We rent out loading gantries and handling stations to machine shops, and they come back after hard use.
We need a pneumatic rotary actuator that swings a pair of grippers half a turn and supplies them with air.

1. Swing of 180 degrees. Each end must be adjustable by 3 degrees either way without opening the unit, and must take our switch bracket (two M4 screws, 34 mm apart).
2. Load of 40 kg and 0.9 kg m2 about an upright axis, standing or hanging. The gantry lifts at 1 g.
3. Fastest swing 0.5 s, up to 800 cycles an hour, out and back.
4. At least 45 N m at the tool face at 6 bar. Supply: filtered air of 4 to 8 bar through 6 mm tube, from our throttled 5/2 valve.
5. Four separate air lines through the turning joint, with G1/8 ports on one long side, delivered plugged.
6. Tool face to suit our plates, size 155 mm round: four M10 on a 90 mm square, four 10 H7 holes on a 90 mm circle for sleeves that enter 5 mm, four M5 air outlets on a 56 mm circle, and a clear 40 mm bore for cables.
7. Base to suit our gantry: two M10 screws from above, 202 mm apart, and two 10 mm pins placed diagonally, 202 x 44 mm apart.
8. No more than 400 x 180 x 160 mm high with fittings, and 25 kg, so that one fitter can lift it.
9. Indoor workshops with oil mist. Our fitters must be able to change every seal between hires with hand tools and a bench press.
10. 300 units a year, at a price below 2,400 dollars each.

---

## What a half-second swing asks

1. **Drive torque.** With steady acceleration, 180 degrees in 0.5 s needs 25 rad/s2 and ends at 12.6 rad/s. The load then takes 0.9 x 25 = 23 N m. The 45 N m asked for at 6 bar is the harder target, so it sizes the pistons.
2. **Braking.** The load arrives with 0.5 x 0.9 x 12.6² = 71 J, or 72 J with the rotor. Braking this, not driving it, loads the teeth and joints.

## Getting the drive under a tool face at most 160 mm high

3. **Two racks, one on each side of a pinion.** Pistons of 50 mm on a pitch radius of 27 mm give 2 x 1178 N x 0.027 m = 63.6 N m at 6 bar. Piston friction leaves about 57 and the seals on the shaft about 52. A single rack for 45 N m needs a bore of about 66 mm, which uses up the whole height. It also puts the braking force of 150 / 0.027 = 5.6 kN on the bearings. Two racks load the pinion with a pure couple.
4. **A 54 mm pinion: module 1.5, 36 teeth.** The stroke is 84.8 mm. A 72 mm pinion lengthens the stroke and pushes the piston seals further from the pinion's window, to some 420 mm over the fittings. A much smaller one leaves no wall round the 40 mm bore; here 5.1 mm remain under the tooth roots. At full overtravel the seals stay 9 mm from the window.
5. **An aluminium 6061 body, 268 x 155 x 84 mm, with the cylinders bored in it.** The same body in steel adds more than 10 kg and breaks the 25 kg limit. The bores are honed and hard anodised for the seals.

## Stopping the load, and setting where it stops

6. **A hydraulic absorber in each end of each rack.** Two brake every swing. In the covers, their 70 mm bodies would stand 55 mm out at each end: 298 + 110 = 408 mm before any fitting. The absorbers sit 4 mm off the rack's axis, away from the teeth. On the axis, their M20 thread would break through the tooth roots; now 3.1 mm remain. Hardened pads in the covers take the hits.
7. **Stop screws outside.** A pin under the flange meets an M10 x 1 screw in a steel block at each end. At 8 bar the pistons hold it there with 85 N m / 0.0675 m = 1.26 kN. The absorbers have 15 mm of stroke and use 12.9 at the middle setting, or 11.5 to 14.3 over the trim, so the pin always stops the swing first.

## Four air lines and a cable bore in one shaft

8. **A hollow 42CrMo4 shaft with the pinion cut on it.** Braking puts 150 / 0.054 = 2.8 kN on each rack on average, and 70 J / 15 mm = 4.7 kN at an absorber's full force. Over the 36 mm of tooth that engage, the full force gives about 225 MPa at the root, without the notch there; fatigue with the notch must still be worked out. The teeth are induction hardened.
9. **A distributor round the shaft's 68 mm hub.** Four ring grooves lie between five PTFE rings, each pressed by an O-ring. Their drag is estimated at 4 N m; plain rubber would take about 11, a fifth of the torque.
10. **Dowels carry the flange's torque.** The flange screws lie under the tool's sleeves, in the same 10 mm holes. That limits them to M5, and their friction holds an estimated 110 N m. Braking asks for 150 on average and 250 at the absorbers' full force. Two 8 mm dowels at 41.5 mm then take 3.0 kN each, 60 MPa in shear. One sits in a round hole and the other across a slot, because two round holes can't absorb the error of their pitch.

## Bearings and air ways at this price

11. **Two thin-section ball bearings**, 60 x 78 x 10 and 50 x 65 x 7 mm, one on each side of the teeth. A crossed-roller bearing is stiffer, but the price aim rules it out. A hanging load of 40 kg x 2 g = 785 N passes through the shaft nut to the lower bearing.
12. **Milled channels for the long air runs.** Each of the two drive ports feeds two diagonally opposite chambers. Gun-drilled passages would need a special operation; 4 x 4 mm channels in the underside don't, and one cover closes all six.

## Making, at 300 a year

No piece needs a casting or forging tool.

- Housing, end covers, bearing cover: milled from 6061 and anodised.
- Distributor: turned, then milled and drilled; 6061, anodised.
- Pinion shaft and racks: turned from 42CrMo4, toothed, hardened, ground. The two racks are identical.
- Flange: turned from C45, blackened, ground on its face. Shaft nut: turned from C45, blackened.
- Stop blocks: milled from C45 bar, one shape for both ends.
- Stop screws (42CrMo4), pin (16MnCr5) and pads (O1 tool steel): turned and hardened.
- Type plate: cut from aluminium sheet on the laser.
- Service kit: socket, mandrel, press sleeve and setting pins turned from C45, the socket's teeth milled.
- Bought: bearings, shim rings, absorbers, seals, bands, dowels, screws, lock nuts, plugs and fittings; also the regulator and the soft-start valve, which are packed loose with each unit. Like the service kit, these two aren't in the model yet.

## Assembly and service

1. Plug the housing's drillings and press in its dowels.
2. Fit bands, absorbers and one seal to each rack. Slide it in, push it out of the far end for its second seal, and hold it with a setting pin from below.
3. On the bench, fit the distributor's seals, slip it over the shaft, add the withdrawal ring and press on the upper bearing by its inner ring.
4. Lower this group into mesh, and screw the distributor down through the collar's notches. With the mesh a tooth out, they don't stand over its screws.
5. From below, fit the shim, lower bearing and nut. Remove the setting pins and fit the bearing cover.
6. Fit the stop blocks, then the flange with its pin and dowels, the end covers with their pads, and the fittings. Set the stops and test for leaks.

For service, the flange comes off from above. With the distributor unscrewed and the bearing cover and nut off, the shaft lifts out, and with the end covers off the racks can be drawn. The rotary seals need the press: the distributor strips the upper bearing through the withdrawal ring, so no force passes through the balls.

The unit has no wiring. The tool's cables use the bore.

## Check against the brief

1. Swing, trim and bracket: met; 180 degrees, 3 either way from outside, M4 holes 34 mm apart.
2. Load: missed with a part in only one gripper. Balanced, the 785 N goes to the lower bearing when hanging, and the load goes to the upper one when standing, but it isn't shown that they carry it: their axial rating and life must be worked out with the rotor's weight added, and the life tested. No tilting moment is rated, so the load must be balanced about the axis. With a part in only one gripper it isn't, so the tilting moment of that case must be worked out for both bearings, from the part's mass, its distance from the axis and its height over the tool face, and tested.
3. Speed and duty: to be tested. At 8 bar the absorber pair takes 109 J of its 120 J. With a stop 3 degrees in, it takes 105 of 107 J. At 800 cycles each absorber takes 44 of its 45 kJ an hour, and all 45 with a stop 3 degrees out. This is the tightest point of the design. It leaves no margin, so a regulator locked at 6 bar comes with each unit, to go ahead of the 5/2 valve: with a stop 3 degrees in, the pair then takes 72 + 57 x 0.426 = 96 J, and with one 3 degrees out each absorber takes 41 kJ an hour.
4. Torque: about 52 N m estimated in free swing; to be tested. The absorbers' springs subtract from it in the last 27 degrees. They may take 52 - 45 = 7 N m there; their force must be had from the maker to show it.
5. Four lines: met in layout; leakage to be tested.
6. Tool face: met. The sleeves have 5.5 mm over the flange screws. Tool screws must not pass through the 18 mm flange, because the stop blocks lie 1 mm below it. One too long would stop the load dead in mid-swing, so the M10 holes are blind, with 12 mm of thread.
7. Base: met; holes for two M10 screws 202 mm apart, and two 10 H7 pin holes 202 x 44 mm apart.
8. Size: met; 353 x 159 x 144 mm over fittings and plugs. Mass: met by estimate, under 20 kg.
9. Oil mist: nitrile and PTFE seals, anodised aluminium, blackened or oiled steel; to be tested. Seal changes: met only with the service kit that goes with each delivery: a four-tooth socket for the shaft nut, a mandrel to size the PTFE rings, a press sleeve for the upper bearing and two 6 mm setting pins.
10. Price: not costed, so the 2,400 dollars aren't shown; the unit, its kit and its two valves must be costed before release. Bar stock, milled channels, standard bearings and repeated pieces serve it.

Three trade-offs remain. There is no brake, so the flange turns freely when the air is vented. The next swing then has no back pressure at the throttles, and even at 6 bar can bring 52 x 2.67 + 57 x 0.478 = 166 J to absorbers good for 120, so a soft-start valve comes with each unit, to go between the regulator and the 5/2 valve. Its throttle is set for a first swing of 2 s or more, and it opens fully only at 3 bar, when the flange already stands on its stop. Still open, and to be asked of the buyer, is whether the gantry may leave the flange free, and whether it guards the pin and its stops, which can crush a hand. The model below still lacks the tilting figure, which holds up its release. The stop pin's hole leaves only 2.5 mm to the flange's rim, and 1.8 mm round the pin's head (0.8 at the rim's chamfer), so the pin has a light press and retaining compound. At the absorbers' full force, the flank of the dowel's slot may bed in by a few thousandths of a millimetre; this is to be tested.

design.py (build123d, millimetres) builds the pieces and their assembly, and ends with product, the parts list, where each made piece names the folder of its shop programs. Part 1 of 2:

FILE: design.py
"""Pneumatic flat swivel unit, size 155: two rack pistons turn a hollow flange through 180 degrees, and four air lines pass through it."""

import math

from build123d import *


UP = (Align.CENTER, Align.CENTER, Align.MIN)
DOWN = (Align.CENTER, Align.CENTER, Align.MAX)

# Threads: major diameter, pitch, tap drill
M4, M5, M6, M10 = (4, 0.7, 3.3), (5, 0.8, 4.2), (6, 1, 5), (10, 1.5, 8.5)
M10_FINE, M20_FINE, M48_FINE = (10, 1, 9), (20, 1.5, 18.5), (48, 1, 47)
G1_8, G1_4 = (9.728, 0.907, 8.8), (13.157, 1.337, 11.8)  # ISO 228 pipe threads
M4_CLEAR, M5_CLEAR, M6_CLEAR, M6_CBORE = 4.5, 5.5, 6.6, 11
M4_CSINK = 8.96  # ISO 10642 head
DOWEL_D, DOWEL_L = 6, 16
DOWEL_GRIP, DOWEL_PLAY = 0.03, 0.02  # a pin's hole is reamed under size where it is pressed, over size where it slides
DOWEL_SLOT = 1  # a part's second locator is a slot, so much longer than wide toward the first, which takes up the error of their pitch
LEAD = 0.5  # lead-in chamfer of seats, pilots and dowel holes

# Motion
SWING = 180
FASTEST = 0.5  # seconds a swing
TRIM = 3  # each stop screw sets its end by this much either way
POSE = 2.2

# Rack and pinion
MODULE, TEETH, PRESSURE_ANGLE, BACKLASH = 1.5, 36, 20, 0.05
PITCH_R = MODULE * TEETH / 2
TIP_R, ROOT_R = PITCH_R + MODULE, PITCH_R - 1.25 * MODULE
FACE_WIDTH = 41
TOOTH_PITCH = math.pi * MODULE
MM_PER_DEGREE = math.radians(PITCH_R)
STROKE = SWING * MM_PER_DEGREE

# Housing
LENGTH, WIDTH, HEIGHT, EDGE = 268, 155, 84, 4
BORE_D, BORE_Y, BORE_Z, BORE_LEAD = 50, 38, 45, 0.8
POCKET_D = 60  # room for the pinion
MOUNT_X, MOUNT_D, MOUNT_CBORE, MOUNT_CBORE_DEPTH = 101, 11, 17, 10.5  # for ISO 4762 M10
LOCATOR_Y, LOCATOR_D, LOCATOR_DEPTH = 22, 10, 12  # H7 holes in the underside, beside the mounting holes
SETTING_X, SETTING_Y, SETTING_D, SETTING_DEPTH = 22, 31, 6, 7  # two pins from below hold the racks at the front stop, teeth upright, while the pinion goes in
SENSOR_HOLES = [(85, -15), (MOUNT_X, -15)]
SENSOR_TAP, SENSOR_DRILL = 8, 10  # M4 for a sensor bracket, two diameters deep in the aluminium
RUNOUT_R = 9.5  # the upper chamfers end in this cone beside the stop blocks
PLATE_W, PLATE_H, PLATE_T, PLATE_R, PLATE_Z = 37, 27, 0.3, 2, 45.5  # type plate

# Bearings: bore, outside, width, ball
UPPER_BEARING, LOWER_BEARING = (60, 78, 10, 4.5), (50, 65, 7, 3.75)
BALLS = 28
UPPER_Z, LOWER_Z = 76, 11
UPPER_TOP, LOWER_TOP = UPPER_Z + UPPER_BEARING[2], LOWER_Z + LOWER_BEARING[2]
RELIEF_D, RELIEF_DEPTH = 73, 1.5  # keeps the shoulder off the inner ring
RING_PLAY = 0.1  # each outer ring slides into its seat and bears on the housing's shoulder; the bearing cover stops so far short of the lower one
# The upper bearing is pressed on the bare shaft by its inner ring, with the distributor slipped on before it. To change the rotary seals the shaft is pushed out of the distributor,
# which meets the withdrawal ring before it meets the outer ring, and so strips the bearing by its inner ring
WITHDRAWAL_D, WITHDRAWAL_T, WITHDRAWAL_GAP = 70, 1, 0.3
# The lower bearing slides on, and the nut clamps its inner ring and the shim against the ends of the teeth. The shim is chosen from 0.6 to 1.4, in steps of 0.02, for no end play
SHIM_D, SHIM_T = 56, 1
SHAFT_NUT_D, SHAFT_NUT_T, SHAFT_NUT_NOSE_D, SHAFT_NUT_NOSE = 57, 10, 55.6, 3  # the journal seal slips over the nose and runs on the rim
SHAFT_NUT_SLOT_W, SHAFT_NUT_SLOT_DEPTH = 5, 2.5  # for a socket with four teeth

# Bearing cover: lies sunk in the underside, where it also closes the air channels
CAP_L, CAP_FRONT, CAP_REAR, CAP_R, CAP_Z, CAP_T = 182, -61, 71.5, 12, 0.5, 5
CAP_PLAY, CAP_RECESS = 0.2, CAP_Z + CAP_T
CAP_SPIGOT_D, CAP_BORE = LOWER_BEARING[1] - 0.06, SHAFT_NUT_D + 0.3
CAP_SEAL_Z = 7
CAP_SCREW_ROWS = {66: (0, 36, 70), 37.5: (0, 36, 70), 5: (70,), -26: (31, 70), -55: (31, 70)}  # y: x to either side
CAP_SCREW_L, CAP_TAP, CAP_DRILL = 12, 8.2, 9.5

# O-rings of 2 mm cord round the shaft nut and under the end covers, of 1.5 mm round the channels and at the feed-through's joints
CORD, SEAL_GROOVE_W, SEAL_GROOVE_DEPTH = 2, 2.5, 1.7
SMALL_CORD, SMALL_POCKET, SMALL_GROOVE_W = 1.5, 1.15, 2

# Rotary seals of the feed-through: a PTFE ring that an O-ring presses on the hub
GLIDE_T, GLIDE_W, GLIDE_CORD = 1, 2, 1.8
GLIDE_GROOVE_W, GLIDE_GROOVE_DEPTH = 2.2, 2.45

# Air ways: no drill goes deeper than ten diameters from the face that it enters. The long runs are channels milled in the underside in place of gun-drilled holes
WAY_W, WAY_DEPTH, WAY_BEND = 4, 4, 12  # a channel
WAY_SEAL, WAY_PITCH = 4, 11.5  # from a channel's middle to its O-ring, and to the next channel
UPRIGHT_D = 4.2  # the upright drilling at each end of a channel
PLUG_L, PLUG_TAP, PLUG_SINK = 5, 6.6, 0.3  # ISO 4026 M5 plugs, set with sealant

# Drive lines: each joins two diagonally opposite chambers, by a passage from each end face and a channel behind the pinion
GAUGE_X, PASSAGE_RISE = 88.5, 30  # a plugged gauge point of each line, above and below the front bore
PASSAGE_Y, PASSAGE_D, GAUGE_D = 46, 6.5, 5
LEG_X, LEG_CUT = 83, 36  # the channels' legs, and the corner that the inner one cuts off

# Feed-through ports
LOW_PORT_X, LOW_PORT_Z, HIGH_PORT_X, HIGH_PORT_Z = 45, 18, 53.5, 38
PORT_TAP, PORT_DRILL = 8.5, 10
SPOT_D, SPOT_DEPTH, SPOT_OFFSET = 9, 0.5, 14  # spot faces for the ports' numbers
RING_T = 1  # sealing ring under each plug
UNDERPASS_Z = 9
DROP_Y, RISER_Y, RISER_D, RISER_MEET = -67, 8, 5, 38  # the risers are drilled from both faces and meet at that height
LOW_WAY_X, WAY_START, HIGH_WAY_BOW = 43, -51, (57, -5)  # the channels that take the lines under the front bore

# End covers
COVER_T, COVER_SLOPE, COVER_SLOPE_ANGLE, COVER_EDGE = 15, 5, 30, 1
COVER_SQUARE, COVER_CBORE_DEPTH = 50, 5  # four screws round each bore
COVER_SCREW_L, COVER_TAP, COVER_DRILL = 20, 12, 14
COVER_DOWEL_IN, COVER_DOWEL_HOLE = 6, 8
GROOVE_R, GROOVE_NOSE_R, GROOVE_W, GROOVE_DEPTH = 28, 5.5, 3, 1.5  # round a bore and its passages
LINK_W, LINK_DEPTH, LINK_L = 5, 3, 12  # slot from the passage into the bore
RIGHT_PORT_Y, LEFT_PORT_Y, DRIVE_PORT_Z = -49.5, -53, 53.5
PAD_D, PAD_T, PAD_GRIP = 10, 6, 0.03  # strike pads

# Rack pistons
RACK_L, RACK_D, RACK_GAPS = 178, BORE_D - 0.4, 25
RACK_FLAT_L = math.ceil(STROKE + 2 * TRIM * MM_PER_DEGREE + 2 * math.sqrt(TIP_R**2 - (BORE_Y - BORE_D / 2) ** 2)) + 1  # clears the pinion at full overtravel
RACK_PITCH_Y = BORE_Y - PITCH_R
BAND_X, BAND_W, BAND_SEAT_D = 72, 5.6, 47
CUP_X, CUP_GROOVE_W, CUP_SEAT_D, CUP_W = 80, 6, 42, 5.5
BAND_GAP = 2

# Shock absorbers, one in each end of each rack, so that two brake every swing and load the pinion with a pure couple
# They brake the rated load of 0.9 kg m2 from the fastest swing at 6 bar, to which the supply is regulated, 800 cycles an hour at most
WELL_D, WELL_DEPTH = 28.25, 11  # takes the absorber's shim and hexagon, and a socket
WELL_OFFSET, WELL_DROP = 4, 2.5  # away from the teeth, to leave a wall under their roots, and down, to keep the pads off the drive ports
ABSORBER_TAP, ABSORBER_DRILL = 28, 71
ABSORBER_COLLAR_D, ABSORBER_COLLAR_T, ABSORBER_HEX, ABSORBER_HEAD = 24, 2, 19, 7
ABSORBER_THREAD, ABSORBER_L, ABSORBER_TUBE_D = 25, 70, 18
ABSORBER_STROKE, ABSORBER_FREE = 15, 26  # free: from the collar's seat to the free button's face
ABSORBER_SHIM_D, ABSORBER_SHIM_T = 28, 0.5  # the pin meets its stop before the stroke ends, wherever the stop screw stands within its trim
ROD_D, ROD_L, BUTTON_D, BUTTON_T = 6, 30, 8.5, 3
ABSORBER_REACH = ABSORBER_FREE + ABSORBER_SHIM_T - WELL_DEPTH  # how far the free button stands out of the rack
PAD_Y, PAD_Z = BORE_Y + WELL_OFFSET, BORE_Z - WELL_DROP

# Flange
FLANGE_D, FLANGE_T, FLANGE_TOP, FLANGE_EDGE = 155, 18, 144, 1
FLANGE_Z = FLANGE_TOP - FLANGE_T
CENTRE_D, CENTRE_EDGE = 40, 0.7
TOOL_SQUARE, TOOL_EDGE = 90, 0.3
TOOL_TAP, TOOL_DRILL = 12, 15  # blind, so that no tool screw can reach the stop blocks
TOOL_DOWEL_PCD, TOOL_DOWEL_D = 90, 10  # H7, for the tool's centring sleeves
FLANGE_CBORE_DEPTH, FLANGE_SCREW_L = 10.5, 10  # the flange's own screws lie at the bottom of these holes
OUTLET_PCD, OUTLET_TAP, OUTLET_CSINK = 56, 8, 6.5
FLANGE_RECESS, FLANGE_DOWEL_HOLE = 4, 9

# Stop pin: its head lies on a step in the flange, and keeps it from working down on to the distributor's foot
PIN_R, PIN_D, PIN_L, PIN_HEAD_D, PIN_CROWN, PIN_NOSE = 67.5, 15, 50, 16, 1.5, 2
PIN_HEAD_H, PIN_CBORE, PIN_RELIEF_D, PIN_RELIEF_W = 3, 16.4, 14.6, 1.1
PIN_GRIP = 0.015  # a light press, with retaining compound: it stretches the 2.5 mm wall at the rim to about half its yield

# Pinion shaft, heights above the housing's underside
SHAFT_Z, NECK_D, HUB_D = LOWER_Z - SHAFT_NUT_T, 49.5, 68
JOURNAL_GRIP, JOURNAL_PLAY = 0.02, 0.01  # m5 above, g5 below
THREAD_RELIEF_D, THREAD_RELIEF_W, JOURNAL_Z = 46.5, 1.5, LOWER_Z + 0.7
GEAR_Z = LOWER_TOP + SHIM_T  # the teeth meet the racks before either bearing enters its seat
GEAR_TOP, NECK_TOP, HUB_Z = GEAR_Z + FACE_WIDTH, UPPER_Z - 2, UPPER_TOP + WITHDRAWAL_T
COLLAR_D, COLLAR_T, COLLAR_PLAY = 100, 8, 0.04
NOTCH_D = 14  # at the front stop the distributor's screws pass the collar; with the mesh a tooth out they don't
SHAFT_TOP = FLANGE_Z + FLANGE_RECESS
COLLAR_Z = SHAFT_TOP - COLLAR_T
COLLAR_DOWEL_D, COLLAR_DOWEL_L, COLLAR_DOWEL_IN = 8, 14, 6  # two dowels carry the braking torque: pressed into the flange, H7/m6 in the collar's hole and across its slot, and drawn home by the screws
COLLAR_DOWEL_R, COLLAR_DOWEL_ANGLES = 41.5, (60, 250)  # not quite opposite, so that the flange goes on one way only
CHANNEL_D, FEED_D, OUTLET_RING = 4, 2.5, 5
FEED_EDGE = 0.3  # the feed holes pass under the rotary seals as the shaft goes in

# Distributor
FOOT_D, FOOT_T, FOOT_EDGE, BOSS_D, FLATS = 156, 9, 1, 118, 85
FOOT_RUNOUT_X, FOOT_RUNOUT_R = 45, 2  # the chamfers along the flats end in this cone beside the boss
BOSS_H = COLLAR_Z - 0.5 - HEIGHT
PILOT_DEPTH, STRIP_DEPTH, STRIP_D = UPPER_TOP + 2 * WITHDRAWAL_GAP - HEIGHT, HUB_Z + WITHDRAWAL_GAP - HEIGHT, WITHDRAWAL_D + 1  # room for the bearing and the withdrawal ring
SLEEVE_D, AIR_GROOVE_D, AIR_GROOVE_W = HUB_D + 0.2, 77, 2.5
FIRST_SEAL, SEAL_PITCH = 6.5, 7
SEAL_LEVELS = [FIRST_SEAL + k * SEAL_PITCH for k in range(5)]
AIR_LEVELS = [z + SEAL_PITCH / 2 for z in SEAL_LEVELS[:-1]]
CHANNEL_DEPTHS = [SHAFT_TOP - HEIGHT - level + 2 for level in AIR_LEVELS]
UPTAKE_X, RISER_RING = 49, 10
LINE_LEVELS = [AIR_LEVELS[k] for k in (1, 0, 2, 3)]  # the ring groove of each port
LOWEST_LINK = FOOT_T + 4  # the lowest line is drilled slantwise down from this height, clear of the foot
BOSS_SCREWS = [(x, y) for x in (41, -41) for y in (24, -24)]
BOSS_CBORE_DEPTH, BOSS_SCREW_L, BOSS_TAP, BOSS_DRILL = 7.5, 40, 11.6, 13.2
FOOT_DOWEL_X, FOOT_DOWEL_IN, FOOT_DOWEL_HOLE = -66, 5, 6.5

# Stops; the rear one is the front one turned round
BLOCK_X, BLOCK_L, BLOCK_H = -34, 44, 41
BLOCK_W = 28
BLOCK_Y = WIDTH / 2 - BLOCK_W / 2
BLOCK_SCREW_X, BLOCK_SCREW_Y, BLOCK_CBORE_DEPTH = 11, 6.5, 6.5
BLOCK_SCREW_L, BLOCK_TAP, BLOCK_DRILL = 45, 12.1, 13.7
BLOCK_DOWEL_X, BLOCK_DOWEL_Y, BLOCK_DOWEL_D, BLOCK_DOWEL_L, BLOCK_DOWEL_HOLE = 7.5, -5, 8, 20, 12
BRACKET_X, BRACKET_Z, BRACKET_CBORE, BRACKET_CBORE_DEPTH = 17, 6.5, 7.5, 4  # screws for a proximity switch's bracket
BRACKET_SCREW_L, BRACKET_TAP, BRACKET_DRILL = 8, 13.2, 14.5
STOP_Y, STOP_H = BLOCK_Y - PIN_R, 30
STOP_L, STOP_TIP_D, STOP_TIP_L = 61, 8, 4
STOP_KEY, STOP_SOCKET, STOP_DRILL, STOP_MOUTH = 5, 4, 6, 0.6  # hexagon socket
NUT_AF, NUT_T = 17, 8

# Fittings, for 6 mm tube
TUBE_D, ORIFICE, WASHER_T, STUD_L = 6, 4.5, 1.5, 10
PLUG_COLLAR_D, PLUG_COLLAR_T, PLUG_STUD_L, PLUG_KEY = 14, 3, 8, 5
NIPPLE_HEX, NIPPLE_L = 17, 11.5
ELBOW_HEX, ELBOW_NECK, ELBOW_HEX_L, ELBOW_THREAD = 12, 2, 8, 6
ELBOW_AXIS, ELBOW_TOP, ELBOW_D, ELBOW_LEG, ELBOW_LEG_D = 15, 19.5, 10, 16, 11
BANJO_D, BANJO_L, BANJO_HEX, BANJO_HEAD = 24, 15, 17, 5
BANJO_LEG, BANJO_LEG_D = 26, 12
BANJO_SHOULDER, BANJO_SHANK, BANJO_PLAY, BANJO_SEALS = 2, 13, 0.1, (4.2, 12.8)  # the screw's shoulder presses the port ring; the body swivels unclamped on two O-rings
BANJO_AXIS = (BANJO_SHOULDER + BANJO_L) / 2

# Where the pieces meet
COVER_SCREWS = [(y + dy, BORE_Z + dz) for y in (-BORE_Y, BORE_Y) for dy in (-COVER_SQUARE / 2, COVER_SQUARE / 2) for dz in (-COVER_SQUARE / 2, COVER_SQUARE / 2)]
COVER_DOWELS = [(0, BORE_Z - PASSAGE_RISE), (0, BORE_Z + PASSAGE_RISE)]
PORTS = [(s * x, z) for x, z in ((LOW_PORT_X, LOW_PORT_Z), (HIGH_PORT_X, HIGH_PORT_Z)) for s in (1, -1)]
SPOTS = [(s * x, z) for x, z in ((LOW_PORT_X - SPOT_OFFSET, LOW_PORT_Z), (HIGH_PORT_X, HIGH_PORT_Z + SPOT_OFFSET)) for s in (1, -1)]
RISERS = [(x, -RISER_Y if z == LOW_PORT_Z else RISER_Y) for x, z in PORTS]
UPTAKES = [(math.copysign(UPTAKE_X, x), y) for x, y in RISERS]
RISER_POCKETS = [((x + u) / 2, y) for (x, y), (u, _) in zip(RISERS, UPTAKES)]
BLOCK_SCREWS = [(BLOCK_X + x, s * (BLOCK_Y - BLOCK_SCREW_Y)) for s in (-1, 1) for x in (-BLOCK_SCREW_X, BLOCK_SCREW_X)]
BLOCK_DOWELS = [(BLOCK_X + x, s * (BLOCK_Y - BLOCK_DOWEL_Y)) for s in (-1, 1) for x in (-BLOCK_DOWEL_X, BLOCK_DOWEL_X)]
LOCATORS = [(s * MOUNT_X, s * LOCATOR_Y) for s in (1, -1)]
SETTING_HOLES = [(s * SETTING_X, -s * SETTING_Y) for s in (1, -1)]
RACK_SETTING = (SETTING_X + STROKE / 2, BORE_Y - SETTING_Y)
NOSE_ANGLE, LINK_END = math.atan2(PASSAGE_RISE, PASSAGE_Y - BORE_Y), math.hypot(PASSAGE_Y - BORE_Y, PASSAGE_RISE)
CHAMBERS = [Pos(-BORE_Y, BORE_Z) * Rot(0, 0, 180), Pos(BORE_Y, BORE_Z)]
LOW_MOUTHS, GAUGE_MOUTH = [(s * PASSAGE_Y, BORE_Z - PASSAGE_RISE) for s in (-1, 1)], (-PASSAGE_Y, BORE_Z + PASSAGE_RISE)
SLOPE_W = COVER_SLOPE / math.tan(math.radians(COVER_SLOPE_ANGLE))
RUNOUT = math.sqrt(RUNOUT_R**2 - (RUNOUT_R - EDGE) ** 2)


def polar(diameter, count, start):
    return [(diameter / 2 * math.cos(math.radians(start + k * 360 / count)), diameter / 2 * math.sin(math.radians(start + k * 360 / count))) for k in range(count)]


CAP_SCREWS = [(x, y) for y, row in CAP_SCREW_ROWS.items() for x in sorted({*row, *(-x for x in row)})]
OUTLETS = polar(OUTLET_PCD, 4, 45)
COLLAR_DOWELS = [polar(2 * COLLAR_DOWEL_R, 1, angle)[0] for angle in COLLAR_DOWEL_ANGLES]
COLLAR_SLOT_WAY = (Vector(COLLAR_DOWELS[0]) - Vector(COLLAR_DOWELS[1])).normalized()  # the second dowel's slot points at the first, so that its flanks take the torque
TOOL_SCREWS = polar(TOOL_SQUARE * math.sqrt(2), 4, 45)
TOOL_DOWELS = polar(TOOL_DOWEL_PCD, 4, 0)
PIN_HOLES = [(0, -PIN_R), (-PIN_R, 0)]  # the second hole serves the 90 degree version, and stays empty

# Channels, by the corners of their middle lines. The banjo's runs outside the elbow's, and crosses under that line's rear passage
ELBOW_WAY = [(LEG_X, -PASSAGE_Y), (LEG_X, PASSAGE_Y - LEG_CUT), (LEG_X - LEG_CUT, PASSAGE_Y), (WAY_PITCH - LEG_X, PASSAGE_Y)]
BANJO_WAY = [(-LEG_X, -PASSAGE_Y), (-LEG_X, PASSAGE_Y + WAY_PITCH), (LEG_X - WAY_PITCH, PASSAGE_Y + WAY_PITCH), (LEG_X, PASSAGE_Y)]
LOW_WAY = [(LOW_WAY_X, WAY_START), (LOW_PORT_X, -RISER_Y)]
HIGH_WAY = [(LOW_WAY_X + WAY_PITCH, WAY_START), HIGH_WAY_BOW, (HIGH_PORT_X, RISER_Y)]
WAYS = [ELBOW_WAY, BANJO_WAY, *[[(s * x, y) for x, y in way] for way in (LOW_WAY, HIGH_WAY) for s in (1, -1)]]
DRIVE_ENDS = [way[k] for way in (ELBOW_WAY, BANJO_WAY) for k in (0, -1)]
# The upright drillings at the channels' ends, by the height that they reach
UPRIGHTS = {
    BORE_Z - PASSAGE_RISE: DRIVE_ENDS,
    LOW_PORT_Z: [(s * LOW_WAY_X, WAY_START) for s in (1, -1)],
    UNDERPASS_Z + 2: [(s * HIGH_WAY[0][0], WAY_START) for s in (1, -1)],
    RISER_MEET + 1: RISERS,
}
# Plugged drillings of the housing: mouth, outward direction, drill, depth
PLUGGED = [
    *[((s * GAUGE_X, -WIDTH / 2, BORE_Z + s * PASSAGE_RISE), (0, -1, 0), M5[2], WIDTH / 2 - PASSAGE_Y) for s in (1, -1)],
    *[((s * HIGH_PORT_X, -WIDTH / 2, UNDERPASS_Z), (0, -1, 0), M5[2], WIDTH / 2 + WAY_START + 1) for s in (1, -1)],
    *[((s * HIGH_PORT_X, DROP_Y, 0), (0, 0, -1), M5[2], HIGH_PORT_Z) for s in (1, -1)],
]
# Open drillings of the housing, likewise
PASSAGES = [
    *[((math.copysign(LENGTH / 2, x), y, BORE_Z - PASSAGE_RISE), (math.copysign(1, x), 0, 0), PASSAGE_D, LENGTH / 2 - abs(x)) for x, y in DRIVE_ENDS],
    ((LENGTH / 2, *GAUGE_MOUTH), (1, 0, 0), GAUGE_D, LENGTH / 2 - GAUGE_X + 1),
    *[((s * LOW_WAY_X, -WIDTH / 2, LOW_PORT_Z), (0, -1, 0), WAY_W, WIDTH / 2 + WAY_START + 0.5) for s in (1, -1)],
    *[((x, y, HEIGHT), (0, 0, 1), RISER_D, HEIGHT - RISER_MEET) for x, y in RISERS],
]


def distributor_link(x, y, level):
    """The plugged drilling from the outside, through an uptake, into its ring groove."""
    start, end = (math.copysign(math.sqrt((d / 2) ** 2 - y**2), x) for d in (BOSS_D, AIR_GROOVE_D))
    mouth = (start, y, max(level, LOWEST_LINK))
    run = Vector(mouth) - Vector(end, y, level)
    return mouth, tuple(run.normalized()), M5[2], round(run.length)


LINKS = [distributor_link(x, y, level) for (x, y), level in zip(UPTAKES, LINE_LEVELS)]


def facing(point, outward):
    """A place on a face, its z pointing out of the metal."""
    return Location(Plane(origin=point, z_dir=outward))


def on(plane, points):
    return [plane.location * Pos(*p) for p in points]


def from_below(points, z):
    return [facing((x, y, z), (0, 0, -1)) for x, y in points]


def drilled(d, depth, point=140):
    """A drilled hole at each current location; depth is that of the full diameter."""
    Cylinder(d / 2, depth, align=DOWN, mode=Mode.SUBTRACT)
    if point < 180:
        with Locations((0, 0, -depth)):
            Cone(0, d / 2, d / 2 / math.tan(math.radians(point / 2)), align=DOWN, mode=Mode.SUBTRACT)


def sunk(d, lead):
    """A 90 degree chamfer at the mouth of a hole of diameter d."""
    Cone(d / 2, d / 2 + lead, lead, align=DOWN, mode=Mode.SUBTRACT)


def tapped(thread, tap_depth, drill_depth, point=140):
    drilled(thread[2], drill_depth, point)
    drilled(thread[0], tap_depth, 180)


def reamed(d, depth):
    drilled(d, depth, 180)
    sunk(d, LEAD)


def slotted(d, depth):
    """A dowel's slot along x at each current location."""
    with BuildPart(mode=Mode.PRIVATE) as slot:
        with BuildSketch():
            SlotCenterToCenter(DOWEL_SLOT, d)
        extrude(amount=-depth)
        with BuildSketch():
            SlotCenterToCenter(DOWEL_SLOT, d + 2 * LEAD)
        extrude(amount=-LEAD, taper=45)
    add(slot.part, mode=Mode.SUBTRACT)


def run_out_chamfer(x, y, top, radius, way):
    """What a pointed cutter takes from a top face, from (x, y) onward along x."""
    with BuildSketch(Plane.YZ.offset(x), mode=Mode.PRIVATE) as vee:
        Polygon((y - radius, top), (y, top - radius), (y + radius, top), align=None)
    extrude(vee.sketch.faces(), LENGTH, dir=(way, 0, 0), mode=Mode.SUBTRACT)
    with Locations((x, y, top)):
        Cone(0, radius, radius, align=DOWN, mode=Mode.SUBTRACT)


def way_line(corners):
    with BuildLine(mode=Mode.PRIVATE) as line:
        if len(corners) > 2:
            FilletPolyline(*corners, radius=WAY_BEND)
        else:
            Line(*corners)
    return line.wire()


def round_way(corners, distance):
    """The closed line at that distance round a channel's middle."""
    return way_line(corners).offset_2d(distance)


def cap_outline(grow=0.0):
    with BuildSketch(mode=Mode.PRIVATE) as outline:
        with Locations((0, (CAP_FRONT + CAP_REAR) / 2)):
            RectangleRounded(CAP_L + 2 * grow, CAP_REAR - CAP_FRONT + 2 * grow, CAP_R + grow)
    return outline.face()


def turned(profile, axis=Axis.Z, mode=Mode.ADD):
    """Revolves (radius, place along the axis) points about Z or X."""
    with BuildSketch(Plane.XZ, mode=Mode.PRIVATE) as section:
        Polygon(*(profile if axis == Axis.Z else [(x, r) for r, x in profile]), align=None)
    revolve(section.sketch.faces(), axis, mode=mode)


def hexagon(across_flats, z, height, mode=Mode.ADD):
    with BuildSketch(Plane.XY.offset(z), mode=Mode.PRIVATE) as outline:
        RegularPolygon(across_flats / 2, 6, major_radius=False)
    extrude(outline.sketch.faces(), height, dir=(0, 0, 1), mode=mode)


def hex_bar(across_flats, z, height):
    """A hexagon with its corners turned off at both ends."""
    flat, corner = across_flats / 2, across_flats / math.sqrt(3)
    drop = (corner - flat) * math.tan(math.radians(30))
    with BuildPart(mode=Mode.PRIVATE) as bar:
        turned([(0, z), (flat - 0.2, z), (corner + 0.1, z + drop), (corner + 0.1, z + height - drop), (flat - 0.2, z + height), (0, z + height)])
        hexagon(across_flats, z, height, Mode.INTERSECT)
    return bar.part


def stud(d, length, tip):
    turned([(0, 0), (d / 2, 0), (d / 2, tip - length), (d / 2 - tip, -length), (0, -length)])


TOP = Plane.XY.offset(HEIGHT)
BOTTOM = Plane((0, 0, 0), x_dir=(1, 0, 0), z_dir=(0, 0, -1))
FRONT = Plane((0, -WIDTH / 2, 0), x_dir=(1, 0, 0), z_dir=(0, -1, 0))
RIGHT = Plane((LENGTH / 2, 0, 0), x_dir=(0, 1, 0), z_dir=(1, 0, 0))
LEFT = Plane((-LENGTH / 2, 0, 0), x_dir=(0, -1, 0), z_dir=(-1, 0, 0))


# ---------------------------------------------------------------- made pieces


def make_housing():
    with BuildPart() as housing:
        Box(LENGTH, WIDTH, HEIGHT, align=UP)
        chamfer(housing.edges().filter_by(Axis.X).group_by(Axis.Z)[0], EDGE)
        # upper chamfers, broken off where the stop blocks stand
        for side in (-1, 1):
            for way in (-1, 1):
                run_out_chamfer(BLOCK_X + way * (BLOCK_L / 2 + RUNOUT), side * (WIDTH / 2 + RUNOUT_R - EDGE), HEIGHT, RUNOUT_R, way)
        # cylinders, with a 30 degree lead for the seals
        for end in (RIGHT, LEFT):
            with Locations(*on(end, [(-BORE_Y, BORE_Z), (BORE_Y, BORE_Z)])):
                Cone(BORE_D / 2, BORE_D / 2 + BORE_LEAD, BORE_LEAD * math.sqrt(3), align=DOWN, mode=Mode.SUBTRACT)
            with Locations(*on(end, COVER_SCREWS)):
                tapped(M6, COVER_TAP, COVER_DRILL)
            with Locations(*on(end, COVER_DOWELS)):
                reamed(DOWEL_D - DOWEL_GRIP, DOWEL_L - COVER_DOWEL_IN + 1)
        with Locations(*on(RIGHT, [(-BORE_Y, BORE_Z), (BORE_Y, BORE_Z)])):
            drilled(BORE_D, LENGTH, 180)
        # pinion pocket and bearing seats
        with Locations(TOP):
            drilled(POCKET_D, HEIGHT, 180)
            drilled(RELIEF_D, HEIGHT - UPPER_Z + RELIEF_DEPTH, 180)
            reamed(UPPER_BEARING[1], HEIGHT - UPPER_Z)
        extrude(cap_outline(CAP_PLAY), CAP_RECESS, dir=(0, 0, 1), mode=Mode.SUBTRACT)
        with Locations(BOTTOM.offset(-CAP_RECESS)):
            reamed(LOWER_BEARING[1], LOWER_TOP - CAP_RECESS)
        with Locations(*from_below(CAP_SCREWS, CAP_RECESS)):
            tapped(M4, CAP_TAP, CAP_DRILL)
        with Locations(*from_below(SETTING_HOLES, 0)):
            drilled(SETTING_D, BORE_Z - BORE_D / 2 + SETTING_DEPTH)
        # mounting
        with Locations(*on(TOP, [(-MOUNT_X, 0), (MOUNT_X, 0)])):
            CounterBoreHole(MOUNT_D / 2, MOUNT_CBORE / 2, MOUNT_CBORE_DEPTH, HEIGHT)
        with Locations(*from_below(LOCATORS, 0)):
            reamed(LOCATOR_D, LOCATOR_DEPTH)
        # distributor, stop blocks and sensor bracket
        with Locations(*on(TOP, BOSS_SCREWS)):
            tapped(M6, BOSS_TAP, BOSS_DRILL)
        with Locations(*on(TOP, [(FOOT_DOWEL_X, 0)])):
            reamed(DOWEL_D - DOWEL_GRIP, DOWEL_L - FOOT_DOWEL_IN + 1)
        with Locations(*on(TOP, BLOCK_SCREWS)):
            tapped(M6, BLOCK_TAP, BLOCK_DRILL)
        with Locations(*on(TOP, BLOCK_DOWELS)):
            reamed(BLOCK_DOWEL_D - DOWEL_GRIP, BLOCK_DOWEL_HOLE)
        with Locations(*on(TOP, SENSOR_HOLES)):
            tapped(M4, SENSOR_TAP, SENSOR_DRILL)
        # feed-through ports, ISO 228 G1/8
        with Locations(*on(FRONT, PORTS)):
            tapped(G1_8, PORT_TAP, PORT_DRILL, 180)
        with Locations(*on(FRONT, SPOTS)):
            drilled(SPOT_D, SPOT_DEPTH, 180)
        # air channels and passages
        extrude([Face(round_way(way, WAY_W / 2)) for way in WAYS], CAP_RECESS + WAY_DEPTH, dir=(0, 0, 1), mode=Mode.SUBTRACT)
        for height, points in UPRIGHTS.items():
            with Locations(*from_below(points, 0)):
                drilled(UPRIGHT_D, height)
        for mouth, outward, d, depth in PLUGGED + PASSAGES:
            with Locations(facing(mouth, outward)):
                drilled(d, depth, 118)
        with Locations(*[facing(mouth, outward) for mouth, outward, *_ in PLUGGED]):
            drilled(M5[0], PLUG_TAP, 180)
    return housing.part


def chamber_line(grow=0.0):
    """The line of a cover's O-ring about a bore at the origin, with a nose above and below on the +x side for the passages' mouths."""
    spread = math.acos((GROOVE_R - GROOVE_NOSE_R) / LINK_END)
    near, far = NOSE_ANGLE - spread, NOSE_ANGLE + spread

    def bore(angle):
        return Vector(math.cos(angle), math.sin(angle)) * (GROOVE_R + grow)

    def nose(angle):
        return Vector(PASSAGE_Y - BORE_Y, math.copysign(PASSAGE_RISE, angle)) + Vector(math.cos(angle), math.sin(angle)) * (GROOVE_NOSE_R + grow)

    with BuildLine(mode=Mode.PRIVATE) as line:
        ThreePointArc(bore(-near), bore(0), bore(near))
        ThreePointArc(bore(far), bore(math.pi), bore(-far))
        for s in (1, -1):
            Line(bore(s * near), nose(s * near))
            ThreePointArc(nose(s * near), nose(s * NOSE_ANGLE), nose(s * far))
            Line(nose(s * far), bore(s * far))
    return line.wire()


def link_line(x, y):
    """The slot from a passage's mouth into its bore."""
    inward = (Vector(math.copysign(BORE_Y, x), BORE_Z) - Vector(x, y)).normalized()
    return Edge.make_line((x, y), Vector(x, y) + inward * LINK_L)


def end_cover(port_x, mouths):
    """The sealing face lies on z = 0; x runs across the housing and y up it."""
    with BuildPart() as cover:
        with BuildSketch() as outline:
            Rectangle(WIDTH, HEIGHT, align=(Align.CENTER, Align.MIN))
            chamfer(outline.vertices(), EDGE)
        extrude(amount=COVER_T)
        with BuildSketch(Plane.YZ):
            Polygon((0, 0), (HEIGHT, 0), (HEIGHT, COVER_T - COVER_SLOPE), (HEIGHT - SLOPE_W, COVER_T), (SLOPE_W, COVER_T), (0, COVER_T - COVER_SLOPE), align=None)
        extrude(amount=WIDTH, both=True, mode=Mode.INTERSECT)
        with BuildSketch(Plane.XZ) as plan:
            Rectangle(WIDTH, COVER_T, align=(Align.CENTER, Align.MIN))
            chamfer(plan.vertices().group_by(Axis.Y)[-1], COVER_EDGE)
        extrude(amount=HEIGHT, both=True, mode=Mode.INTERSECT)
        with Locations(*on(Plane.XY.offset(COVER_T), COVER_SCREWS)):
            CounterBoreHole(M6_CLEAR / 2, M6_CBORE / 2, COVER_CBORE_DEPTH, COVER_T)
        with Locations((port_x, DRIVE_PORT_Z, COVER_T)):  # ISO 228 G1/4
            drilled(G1_4[0], COVER_T, 180)
        with BuildSketch():
            with Locations(*CHAMBERS):
                add(Face(chamber_line(GROOVE_W / 2), [chamber_line(-GROOVE_W / 2)]))
        extrude(amount=GROOVE_DEPTH, dir=(0, 0, 1), mode=Mode.SUBTRACT)
        extrude([Face(Wire([link_line(*mouth)]).offset_2d(LINK_W / 2)) for mouth in mouths], LINK_DEPTH, dir=(0, 0, 1), mode=Mode.SUBTRACT)
        with Locations(*from_below(COVER_DOWELS[:1], 0)):
            reamed(DOWEL_D + DOWEL_PLAY, COVER_DOWEL_HOLE)
        with Locations(Plane((*COVER_DOWELS[1], 0), x_dir=(0, 1, 0), z_dir=(0, 0, -1))):
            slotted(DOWEL_D + DOWEL_PLAY, COVER_DOWEL_HOLE)
        with Locations(*from_below([(-PAD_Y, PAD_Z), (PAD_Y, PAD_Z)], 0)):
            reamed(PAD_D, PAD_T)
    return cover.part


def make_right_cover():
    return end_cover(RIGHT_PORT_Y, LOW_MOUTHS + [GAUGE_MOUTH])


def make_left_cover():
    return end_cover(-LEFT_PORT_Y, LOW_MOUTHS)


def make_strike_pad():
    r = (PAD_D + PAD_GRIP) / 2
    with BuildPart() as pad:
        turned([(0, 0), (r, 0), (r, PAD_T - LEAD), (r - LEAD, PAD_T), (0, PAD_T)])
    return pad.part


def make_rack_piston():
    """Along x, the teeth toward +y, the setting hole below."""
    half, r, slope = RACK_L / 2, RACK_D / 2, math.tan(math.radians(PRESSURE_ANGLE))
    head = [(r, BAND_X), (BAND_SEAT_D / 2, BAND_X), (BAND_SEAT_D / 2, BAND_X + BAND_W), (r, BAND_X + BAND_W),
            (r, CUP_X), (CUP_SEAT_D / 2, CUP_X), (CUP_SEAT_D / 2, CUP_X + CUP_GROOVE_W), (r, CUP_X + CUP_GROOVE_W), (r, half - 1), (r - 1, half), (0, half)]
    gap = TOOTH_PITCH / 4 + BACKLASH / 2
    with BuildPart() as rack:
        turned([(radius, -x) for radius, x in reversed(head)] + head, Axis.X)
        with Locations((0, RACK_PITCH_Y + MODULE, 0)):
            Box(RACK_FLAT_L, BORE_D, BORE_D, align=(Align.CENTER, Align.MIN, Align.CENTER), mode=Mode.SUBTRACT)
        with BuildSketch():
            with Locations((0, RACK_PITCH_Y)):
                with GridLocations(TOOTH_PITCH, 0, RACK_GAPS, 1):
                    Polygon(*[(s * (gap + h * slope), h) for s, h in ((-1, -1.25 * MODULE), (1, -1.25 * MODULE), (1, 1.2 * MODULE), (-1, 1.2 * MODULE))], align=None)
        extrude(amount=BORE_D / 2, both=True, mode=Mode.SUBTRACT)
        with Locations(*[facing((s * half, -WELL_OFFSET, -WELL_DROP), (s, 0, 0)) for s in (-1, 1)]):
            drilled(WELL_D, WELL_DEPTH, 180)
            with Locations((0, 0, -WELL_DEPTH)):
                tapped(M20_FINE, ABSORBER_TAP, ABSORBER_DRILL)
        with Locations(*from_below([RACK_SETTING], -r)):
            drilled(SETTING_D, SETTING_DEPTH, 180)
    return rack.part


def tooth_gap():
    """One involute gap of the pinion, half a pitch round from +x."""
    pressure = math.radians(PRESSURE_ANGLE)
    base = PITCH_R * math.cos(pressure)

    def flank(r, side):
        roll = math.acos(min(base / r, 1))
        half = (TOOTH_PITCH / 4 + BACKLASH / 2) / PITCH_R + (math.tan(roll) - roll) - (math.tan(pressure) - pressure)
        angle = math.pi / TEETH + side * half
        return r * math.cos(angle), r * math.sin(angle)

    radii = [ROOT_R + (TIP_R + 0.3 - ROOT_R) * k / 5 for k in range(6)]
    with BuildSketch(mode=Mode.PRIVATE) as gap:
        with BuildLine():
            for side in (-1, 1):
                Spline(*[flank(r, side) for r in radii])
            for r in (radii[0], radii[-1]):
                Line(flank(r, -1), flank(r, 1))
        make_face()
    return gap.face()


def shaft_outline(stock=0.0):
    """The outside from the lower end to the collar's face; stock is left for the wheel on the upper journal and the hub."""
    thread, relief, low, high = M48_FINE[0] / 2, THREAD_RELIEF_D / 2, (LOWER_BEARING[0] - JOURNAL_PLAY) / 2, (UPPER_BEARING[0] + JOURNAL_GRIP) / 2 + stock
    neck, hub, collar = NECK_D / 2, HUB_D / 2 + stock, (COLLAR_D - COLLAR_PLAY) / 2
    return [(thread - 0.8, SHAFT_Z), (thread, SHAFT_Z + 0.8), (thread, JOURNAL_Z - THREAD_RELIEF_W), (relief, JOURNAL_Z - THREAD_RELIEF_W), (relief, JOURNAL_Z),
            (low - LEAD, JOURNAL_Z), (low, JOURNAL_Z + LEAD), (low, GEAR_Z),
            (TIP_R - 1, GEAR_Z), (TIP_R, GEAR_Z + 1), (TIP_R, GEAR_TOP - 1), (TIP_R - 1, GEAR_TOP), (neck, GEAR_TOP),
            (neck, NECK_TOP), (high - 0.6, NECK_TOP), (high, UPPER_Z - LEAD), (high, HUB_Z),
            (hub - 0.8, HUB_Z), (hub, HUB_Z + 1.4), (hub, COLLAR_Z),
            (collar - LEAD, COLLAR_Z), (collar, COLLAR_Z + LEAD), (collar, SHAFT_TOP - 1), (collar - 1, SHAFT_TOP)]


def make_pinion_shaft():
    bore, face = CENTRE_D / 2, Plane.XY.offset(SHAFT_TOP)
    with BuildPart() as shaft:
        turned(shaft_outline() + [(bore + LEAD, SHAFT_TOP), (bore, SHAFT_TOP - LEAD), (bore, SHAFT_Z + LEAD), (bore + LEAD, SHAFT_Z)])
        with BuildSketch(Plane.XY.offset(GEAR_Z - 1)):
            with PolarLocations(0, TEETH):
                add(tooth_gap())
        extrude(amount=FACE_WIDTH + 2, dir=(0, 0, 1), mode=Mode.SUBTRACT)
        # four air channels, each fed from one ring groove of the distributor
        for (x, y), level, depth in zip(OUTLETS, AIR_LEVELS, CHANNEL_DEPTHS):
            with Locations((x, y, SHAFT_TOP)):
                drilled(CHANNEL_D, depth, 118)
                drilled(OUTLET_RING + 2 * SMALL_CORD, SMALL_POCKET, 180)
            with Locations(facing((x * HUB_D / OUTLET_PCD, y * HUB_D / OUTLET_PCD, HEIGHT + level), (x, y, 0))):
                drilled(FEED_D, (HUB_D - OUTLET_PCD) / 2, 118)
                sunk(FEED_D, FEED_EDGE)
        # the collar: threads for the flange, notches over the distributor's screws, and the dowels' hole and slot
        with Locations(*on(face, TOOL_DOWELS)):
            drilled(M5[0], COLLAR_T, 180)
        with Locations(*on(face, BOSS_SCREWS)):
            drilled(NOTCH_D, COLLAR_T, 180)
        with Locations(*on(face, COLLAR_DOWELS[:1])):
            reamed(COLLAR_DOWEL_D, COLLAR_T)
        with Locations(Plane((*COLLAR_DOWELS[1], SHAFT_TOP), x_dir=COLLAR_SLOT_WAY, z_dir=(0, 0, 1))):
            slotted(COLLAR_DOWEL_D, COLLAR_T)
    return shaft.part


def make_shaft_nut():
    """The slotted end lies on z = 0."""
    r, nose, bore = SHAFT_NUT_D / 2, SHAFT_NUT_NOSE_D / 2, M48_FINE[0] / 2
    with BuildPart() as nut:
        turned([(bore, 0), (nose - 0.3, 0), (nose, 0.3), (nose, SHAFT_NUT_NOSE), (r, SHAFT_NUT_NOSE + 1.5), (r, SHAFT_NUT_T - LEAD), (r - LEAD, SHAFT_NUT_T), (bore, SHAFT_NUT_T)])
        with PolarLocations(0, 2, angular_range=180):
            Box(2 * SHAFT_NUT_D, SHAFT_NUT_SLOT_W, SHAFT_NUT_SLOT_DEPTH, align=UP, mode=Mode.SUBTRACT)
    return nut.part


def make_flange():
    """The underside lies on z = 0, the stop pin's hole on -y."""
    r, bore, pilot = FLANGE_D / 2, CENTRE_D / 2, COLLAR_D / 2
    face = Plane.XY.offset(FLANGE_T)
    with BuildPart() as flange:
        turned([(pilot + LEAD, 0), (r - LEAD, 0), (r, LEAD), (r, FLANGE_T - FLANGE_EDGE), (r - FLANGE_EDGE, FLANGE_T), (bore + CENTRE_EDGE, FLANGE_T),
                (bore, FLANGE_T - CENTRE_EDGE), (bore, FLANGE_RECESS), (pilot, FLANGE_RECESS), (pilot, LEAD)])
        with Locations(*on(face, TOOL_SCREWS)):
            tapped(M10, TOOL_TAP, TOOL_DRILL)
            sunk(M10[0], TOOL_EDGE)
        with Locations(*on(face, TOOL_DOWELS)):
            drilled(M5_CLEAR, FLANGE_T - FLANGE_RECESS, 180)
            drilled(TOOL_DOWEL_D, FLANGE_CBORE_DEPTH, 180)
            sunk(TOOL_DOWEL_D, TOOL_EDGE)
        with Locations(*on(face, PIN_HOLES)):
            drilled(PIN_D, FLANGE_T, 180)
            drilled(PIN_CBORE, PIN_HEAD_H, 180)
        with Locations(*on(face, OUTLETS)):
            tapped(M5, OUTLET_TAP, FLANGE_T, 180)
            sunk(M5[0], (OUTLET_CSINK - M5[0]) / 2)
        with Locations(*from_below(COLLAR_DOWELS, FLANGE_RECESS)):
            reamed(COLLAR_DOWEL_D - DOWEL_GRIP, FLANGE_DOWEL_HOLE)
    return flange.part


def make_stop_pin():
    """The lower end lies on z = 0."""
    r, relief, head, step = (PIN_D + PIN_GRIP) / 2, PIN_RELIEF_D / 2, PIN_HEAD_D / 2, PIN_L - PIN_HEAD_H
    with BuildPart() as pin:
        with BuildSketch(Plane.XZ):
            with BuildLine():
                Polyline((0, PIN_L), (0, 0), (r - PIN_NOSE, 0), (r - LEAD, PIN_NOSE / 2), (r, 1.5 * PIN_NOSE), (r, step - PIN_RELIEF_W), (relief, step - PIN_RELIEF_W),
                         (relief, step), (head, step), (head, PIN_L - PIN_CROWN))
                TangentArc((0, PIN_L), (head, PIN_L - PIN_CROWN), tangent=(1, 0))
            make_face()
        revolve(axis=Axis.Z)
    return pin.part


def make_distributor():
    """Centres on the upper bearing, and leads the four air lines from the housing into the turning shaft."""
    seat, strip, sleeve = UPPER_BEARING[1] / 2, STRIP_D / 2, SLEEVE_D / 2
    foot, boss = FOOT_D / 2, BOSS_D / 2
    with BuildPart() as distributor:
        turned([(seat + LEAD, 0), (foot, 0), (foot, FOOT_T - FOOT_EDGE), (foot - FOOT_EDGE, FOOT_T), (boss, FOOT_T), (boss, BOSS_H - LEAD), (boss - LEAD, BOSS_H),
                (sleeve + LEAD, BOSS_H), (sleeve, BOSS_H - LEAD), (sleeve, STRIP_DEPTH), (strip, STRIP_DEPTH), (strip, PILOT_DEPTH), (seat, PILOT_DEPTH), (seat, LEAD)])
        Box(2 * FOOT_D, FLATS, BOSS_H, align=UP, mode=Mode.INTERSECT)
        for side in (-1, 1):
            for way in (-1, 1):
                run_out_chamfer(way * FOOT_RUNOUT_X, side * (FLATS / 2 + FOOT_RUNOUT_R - FOOT_EDGE), FOOT_T, FOOT_RUNOUT_R, way)
        with Locations(*[(0, 0, z) for z in SEAL_LEVELS]):
            Cylinder(HUB_D / 2 + GLIDE_GROOVE_DEPTH, GLIDE_GROOVE_W, mode=Mode.SUBTRACT)
        with Locations(*[(0, 0, z) for z in AIR_LEVELS]):
            Cylinder(AIR_GROOVE_D / 2, AIR_GROOVE_W, mode=Mode.SUBTRACT)
        with Locations(*on(Plane.XY.offset(BOSS_H), BOSS_SCREWS)):
            CounterBoreHole(M6_CLEAR / 2, M6_CBORE / 2, BOSS_CBORE_DEPTH, BOSS_H)
        with Locations(Plane((FOOT_DOWEL_X, 0, 0), x_dir=(1, 0, 0), z_dir=(0, 0, -1))):
            slotted(DOWEL_D + DOWEL_PLAY, FOOT_DOWEL_HOLE)
        with Locations(*from_below(RISER_POCKETS, 0)):
            drilled(RISER_RING + 2 * SMALL_CORD, SMALL_POCKET, 180)
        for uptake, level in zip(UPTAKES, LINE_LEVELS):
            with Locations(*from_below([uptake], 0)):
                drilled(CHANNEL_D, level + 2, 118)
        for mouth, outward, d, depth in LINKS:
            with Locations(facing(mouth, outward)):
                Cylinder(M5[0] / 2, 2 * PLUG_TAP, mode=Mode.SUBTRACT)
                drilled(d, depth, 118)
    return distributor.part


def make_bearing_cover():
    """The outer face lies on z = 0."""
    spigot, top = CAP_SPIGOT_D / 2, LOWER_Z - RING_PLAY - CAP_Z
    with BuildPart() as cover:
        extrude(cap_outline(), CAP_T, dir=(0, 0, 1))
        turned([(0, CAP_T), (spigot, CAP_T), (spigot, top - LEAD), (spigot - LEAD, top), (0, top)])
        with Locations((0, 0, top)):
            reamed(CAP_BORE, top)
        with Locations((0, 0, CAP_SEAL_Z)):
            Cylinder(SHAFT_NUT_D / 2 + SEAL_GROOVE_DEPTH, SEAL_GROOVE_W, mode=Mode.SUBTRACT)
        with BuildSketch(Plane.XY.offset(CAP_T)):
            for way in WAYS:
                add(Face(round_way(way, WAY_SEAL + SMALL_GROOVE_W / 2), [round_way(way, WAY_SEAL - SMALL_GROOVE_W / 2)]))
        extrude(amount=SMALL_POCKET, dir=(0, 0, -1), mode=Mode.SUBTRACT)
        with Locations(*from_below(CAP_SCREWS, 0)):
            CounterSinkHole(M4_CLEAR / 2, M4_CSINK / 2, CAP_T, counter_sink_angle=90)
    return cover.part

def make_stop_block():
    """Stands on z = 0 with its outer face toward -y; it serves in front and behind."""
    with BuildPart() as block:
        Box(BLOCK_L, BLOCK_W, BLOCK_H, align=UP)
        chamfer(block.edges().group_by(Axis.Z)[-1], LEAD)
        with Locations(facing((BLOCK_L / 2, STOP_Y, STOP_H), (1, 0, 0))):
            drilled(M10_FINE[0], BLOCK_L, 180)
        with Locations(*[(x, BLOCK_SCREW_Y, BLOCK_H) for x in (-BLOCK_SCREW_X, BLOCK_SCREW_X)]):
            CounterBoreHole(M6_CLEAR / 2, M6_CBORE / 2, BLOCK_CBORE_DEPTH, BLOCK_H)
        with Locations(*from_below([(-BLOCK_DOWEL_X, BLOCK_DOWEL_Y)], 0)):
            reamed(BLOCK_DOWEL_D + DOWEL_PLAY, BLOCK_DOWEL_HOLE)
        with Locations(Plane((BLOCK_DOWEL_X, BLOCK_DOWEL_Y, 0), x_dir=(1, 0, 0), z_dir=(0, 0, -1))):
            slotted(BLOCK_DOWEL_D + DOWEL_PLAY, BLOCK_DOWEL_HOLE)
        with Locations(*[facing((x, -BLOCK_W / 2, BRACKET_Z), (0, -1, 0)) for x in (-BRACKET_X, BRACKET_X)]):
            tapped(M4, BRACKET_TAP, BRACKET_DRILL)
            drilled(BRACKET_CBORE, BRACKET_CBORE_DEPTH, 180)
    return block.part


def make_stop_screw():
    """The hardened tip lies on z = 0."""
    r, tip = M10_FINE[0] / 2, STOP_TIP_D / 2
    with BuildPart() as screw:
        turned([(0, 0), (tip - 0.3, 0), (tip, 0.3), (tip, STOP_TIP_L), (r, STOP_TIP_L + r - tip), (r, STOP_L - 0.8), (r - 0.8, STOP_L), (0, STOP_L)])
        with Locations((0, 0, STOP_L)):
            drilled(STOP_KEY, STOP_DRILL)
            sunk(STOP_KEY, STOP_MOUTH)
        hexagon(STOP_KEY, STOP_L - STOP_SOCKET, STOP_SOCKET, Mode.SUBTRACT)
    return screw.part


def make_type_plate():
    with BuildPart() as plate:
        with BuildSketch():
            RectangleRounded(PLATE_W, PLATE_H, PLATE_R)
        extrude(amount=PLATE_T)
    return plate.part


# ---------------------------------------------------------------- bought pieces

CAP_HEADS = {4: (7, 3), 5: (8.5, 4), 6: (10, 5)}  # ISO 4762: head, key


def make_cap_screw(d, length):
    head, key = CAP_HEADS[d]
    with BuildPart() as screw:
        Cylinder(head / 2, d, align=UP)
        chamfer(screw.edges().sort_by(Axis.Z)[-1], d / 12)
        stud(d, length, d / 10)
        hexagon(key, 0.45 * d, d, Mode.SUBTRACT)
    return screw.part


def make_countersunk_screw(d, head, key, length):
    with BuildPart() as screw:
        stud(d, length, d / 10)
        Cone(d / 2, head / 2, (head - d) / 2, align=DOWN)
        hexagon(key, -0.44 * d, d, Mode.SUBTRACT)
    return screw.part


def make_passage_plug():
    with BuildPart() as plug:
        stud(M5[0], PLUG_L, 0.6)
        hexagon(2.5, -2, 2, Mode.SUBTRACT)
    return plug.part


def make_lock_nut():
    with BuildPart() as nut:
        add(hex_bar(NUT_AF, 0, NUT_T))
        Hole(M10_FINE[0] / 2)
    return nut.part


def make_dowel(d, length):
    with BuildPart() as dowel:
        turned([(0, 0), (d / 2 - 0.3, 0), (d / 2, 1.2), (d / 2, length), (0, length)])
        fillet(dowel.edges().filter_by(GeomType.CIRCLE).sort_by(Axis.Z)[-1], 0.08 * d)
    return dowel.part


def make_o_ring(bore, cord):
    with BuildPart() as ring:
        Torus((bore + cord) / 2, cord / 2)
    return ring.part


def make_laid_o_ring(line, cord):
    """As it lies in its groove, along that line."""
    with BuildPart() as ring:
        with BuildSketch(Plane(origin=line @ 0, x_dir=(0, 0, 1), z_dir=line % 0)):
            Circle(cord / 2)
        sweep(path=line)
    return ring.part


def make_flat_ring(bore, outside, thick):
    with BuildPart() as ring:
        Cylinder(outside / 2, thick, align=UP)
        Hole(bore / 2)
    return ring.part


def make_guide_band():
    with BuildPart() as band:
        add(make_flat_ring(BAND_SEAT_D, BORE_D - 0.08, BAND_W - 0.1))
        Box(BAND_GAP, BORE_D, BAND_W, align=(Align.CENTER, Align.MIN, Align.MIN), mode=Mode.SUBTRACT)
    return band.part


def make_piston_seal():
    """The heel lies on z = 0; the lips point to the pressure, and are drawn a little into bore and seat."""
    inner, outer = CUP_SEAT_D / 2, BORE_D / 2
    middle = (inner + outer) / 2
    with BuildPart() as seal:
        turned([(inner, 0), (outer - 0.3, 0), (outer - 0.3, 2), (outer + 0.3, CUP_W - LEAD), (outer - 0.7, CUP_W), (middle + 0.3, 2.5),
                (middle - 0.3, 2.5), (inner + 0.8, CUP_W), (inner - 0.2, CUP_W - LEAD), (inner, 2)])
    return seal.part


def bearing_ring(size, inner):
    bore, outside, width, ball = size
    pitch = (bore + outside) / 2
    small, large = (bore, pitch - 0.6 * ball) if inner else (pitch + 0.6 * ball, outside)
    with BuildPart() as ring:
        with BuildSketch(Plane.XZ) as section:
            with Locations(((small + large) / 4, width / 2)):
                Rectangle((large - small) / 2, width)
            chamfer(section.vertices(), 0.04 * width)
            with Locations((pitch / 2, width / 2)):
                Circle(0.52 * ball, mode=Mode.SUBTRACT)
        revolve(axis=Axis.Z)
    return ring.part


def make_outer_ring(size):
    return bearing_ring(size, inner=False)


def make_inner_ring(size):
    return bearing_ring(size, inner=True)


def make_balls(size):
    bore, outside, width, ball = size
    pitch = (bore + outside) / 2
    with BuildPart() as balls:
        with BuildSketch(Plane.XZ):  # the cage
            with Locations((pitch / 2, width / 2 + 0.2 * ball)):
                Rectangle(0.35 * ball, 0.8 * ball)
        revolve(axis=Axis.Z)
        with Locations((0, 0, width / 2)):
            with PolarLocations(pitch / 2, BALLS):
                Sphere(ball / 2)
    return balls.part


def make_absorber_body():
    with BuildPart() as body:
        Cylinder(ABSORBER_COLLAR_D / 2, ABSORBER_COLLAR_T, align=UP)
        add(hex_bar(ABSORBER_HEX, 0, ABSORBER_HEAD))
        stud(M20_FINE[0], ABSORBER_THREAD, 1)
        stud(ABSORBER_TUBE_D, ABSORBER_L, LEAD)
        with Locations((0, 0, ABSORBER_HEAD)):
            drilled(ROD_D + 0.06, ABSORBER_HEAD + ROD_L + BUTTON_T + ABSORBER_STROKE - ABSORBER_FREE, 180)
    return body.part


def make_absorber_plunger():
    """The button's face lies on z = 0."""
    with BuildPart() as plunger:
        Cylinder(BUTTON_D / 2, BUTTON_T, align=DOWN)
        chamfer(plunger.edges().sort_by(Axis.Z)[-1], LEAD)
        Cylinder(ROD_D / 2, BUTTON_T + ROD_L, align=DOWN)
    return plunger.part


def make_port_plug():
    with BuildPart() as plug:
        Cylinder(PLUG_COLLAR_D / 2, PLUG_COLLAR_T, align=UP)
        fillet(plug.edges().sort_by(Axis.Z)[-1], 1)
        stud(G1_8[0], PLUG_STUD_L, 0.6)
        hexagon(PLUG_KEY, PLUG_COLLAR_T - PLUG_KEY, PLUG_KEY, Mode.SUBTRACT)
    return plug.part


def make_reducing_nipple():
    with BuildPart() as nipple:
        add(hex_bar(NIPPLE_HEX, 0, NIPPLE_L))
        stud(G1_4[0], STUD_L, 0.8)
        Hole(TUBE_D / 2)
        with Locations((0, 0, NIPPLE_L)):
            drilled(G1_8[0], ELBOW_THREAD + 3, 180)
    return nipple.part


def make_elbow_stud():
    with BuildPart() as elbow:
        stud(G1_8[0], ELBOW_THREAD, 0.6)
        Cylinder(ELBOW_HEX / 2 - 0.3, ELBOW_NECK, align=UP)
        add(hex_bar(ELBOW_HEX, ELBOW_NECK, ELBOW_HEX_L))
        Hole(ORIFICE / 2)
    return elbow.part


def tube_socket(z, reach):
    """The bore of a push-in leg along +x, with the groove that keeps its release collar."""
    with Locations(facing((reach, 0, z), (1, 0, 0))):
        drilled(ORIFICE, reach, 180)
        drilled(TUBE_D + 0.1, 10, 180)
        drilled(TUBE_D + 2, 4, 180)
        with Locations((0, 0, -3)):
            drilled(TUBE_D + 3.2, 1, 180)


def make_elbow_body():
    seat = ELBOW_NECK + ELBOW_HEX_L
    shoulder = ELBOW_HEX / 2 + 2
    with BuildPart() as body:
        with Locations((0, 0, seat)):
            Cylinder(ELBOW_D / 2, ELBOW_TOP - seat, align=UP)
            chamfer(body.edges().sort_by(Axis.Z)[-1], 1.5)
            with Locations((1.5, 0, 0)):
                Box(shoulder - 1.5, ELBOW_D - 0.4, ELBOW_TOP - seat - 0.4, align=(Align.MIN, Align.CENTER, Align.MIN))
        with Locations(facing((ELBOW_LEG, 0, ELBOW_AXIS), (1, 0, 0))):
            Cylinder(ELBOW_LEG_D / 2, ELBOW_LEG - shoulder + 0.5, align=DOWN)
        with Locations((0, 0, seat)):
            Cylinder(ORIFICE / 2 + 0.2, ELBOW_AXIS - seat + ORIFICE / 2 + 0.2, align=UP, mode=Mode.SUBTRACT)
        tube_socket(ELBOW_AXIS, ELBOW_LEG)
    return body.part


def make_release_collar():
    r = TUBE_D / 2
    with BuildPart() as collar:
        turned([(r + 0.05, -4), (r + 1.6, -4), (r + 1.6, -3), (r + 1, -3), (r + 1, 1), (r + 2.4, 1), (r + 2.4, 2.3), (r + 0.05, 2.3)])
    return collar.part


def make_banjo_screw():
    with BuildPart() as screw:
        stud(G1_4[0], STUD_L, 0.8)
        Cylinder(BANJO_HEX / 2, BANJO_SHOULDER, align=UP)
        Cylinder(BANJO_SHANK / 2, BANJO_L, align=UP)
        add(hex_bar(BANJO_HEX, BANJO_L, BANJO_HEAD))
        with Locations(facing((0, 0, -STUD_L), (0, 0, -1))):
            drilled(TUBE_D + 1, STUD_L + BANJO_L - 4, 118)
        with Locations(Location((0, 0, BANJO_AXIS), (0, 90, 0))):
            Cylinder(ORIFICE / 2, BANJO_D, mode=Mode.SUBTRACT)
    return screw.part
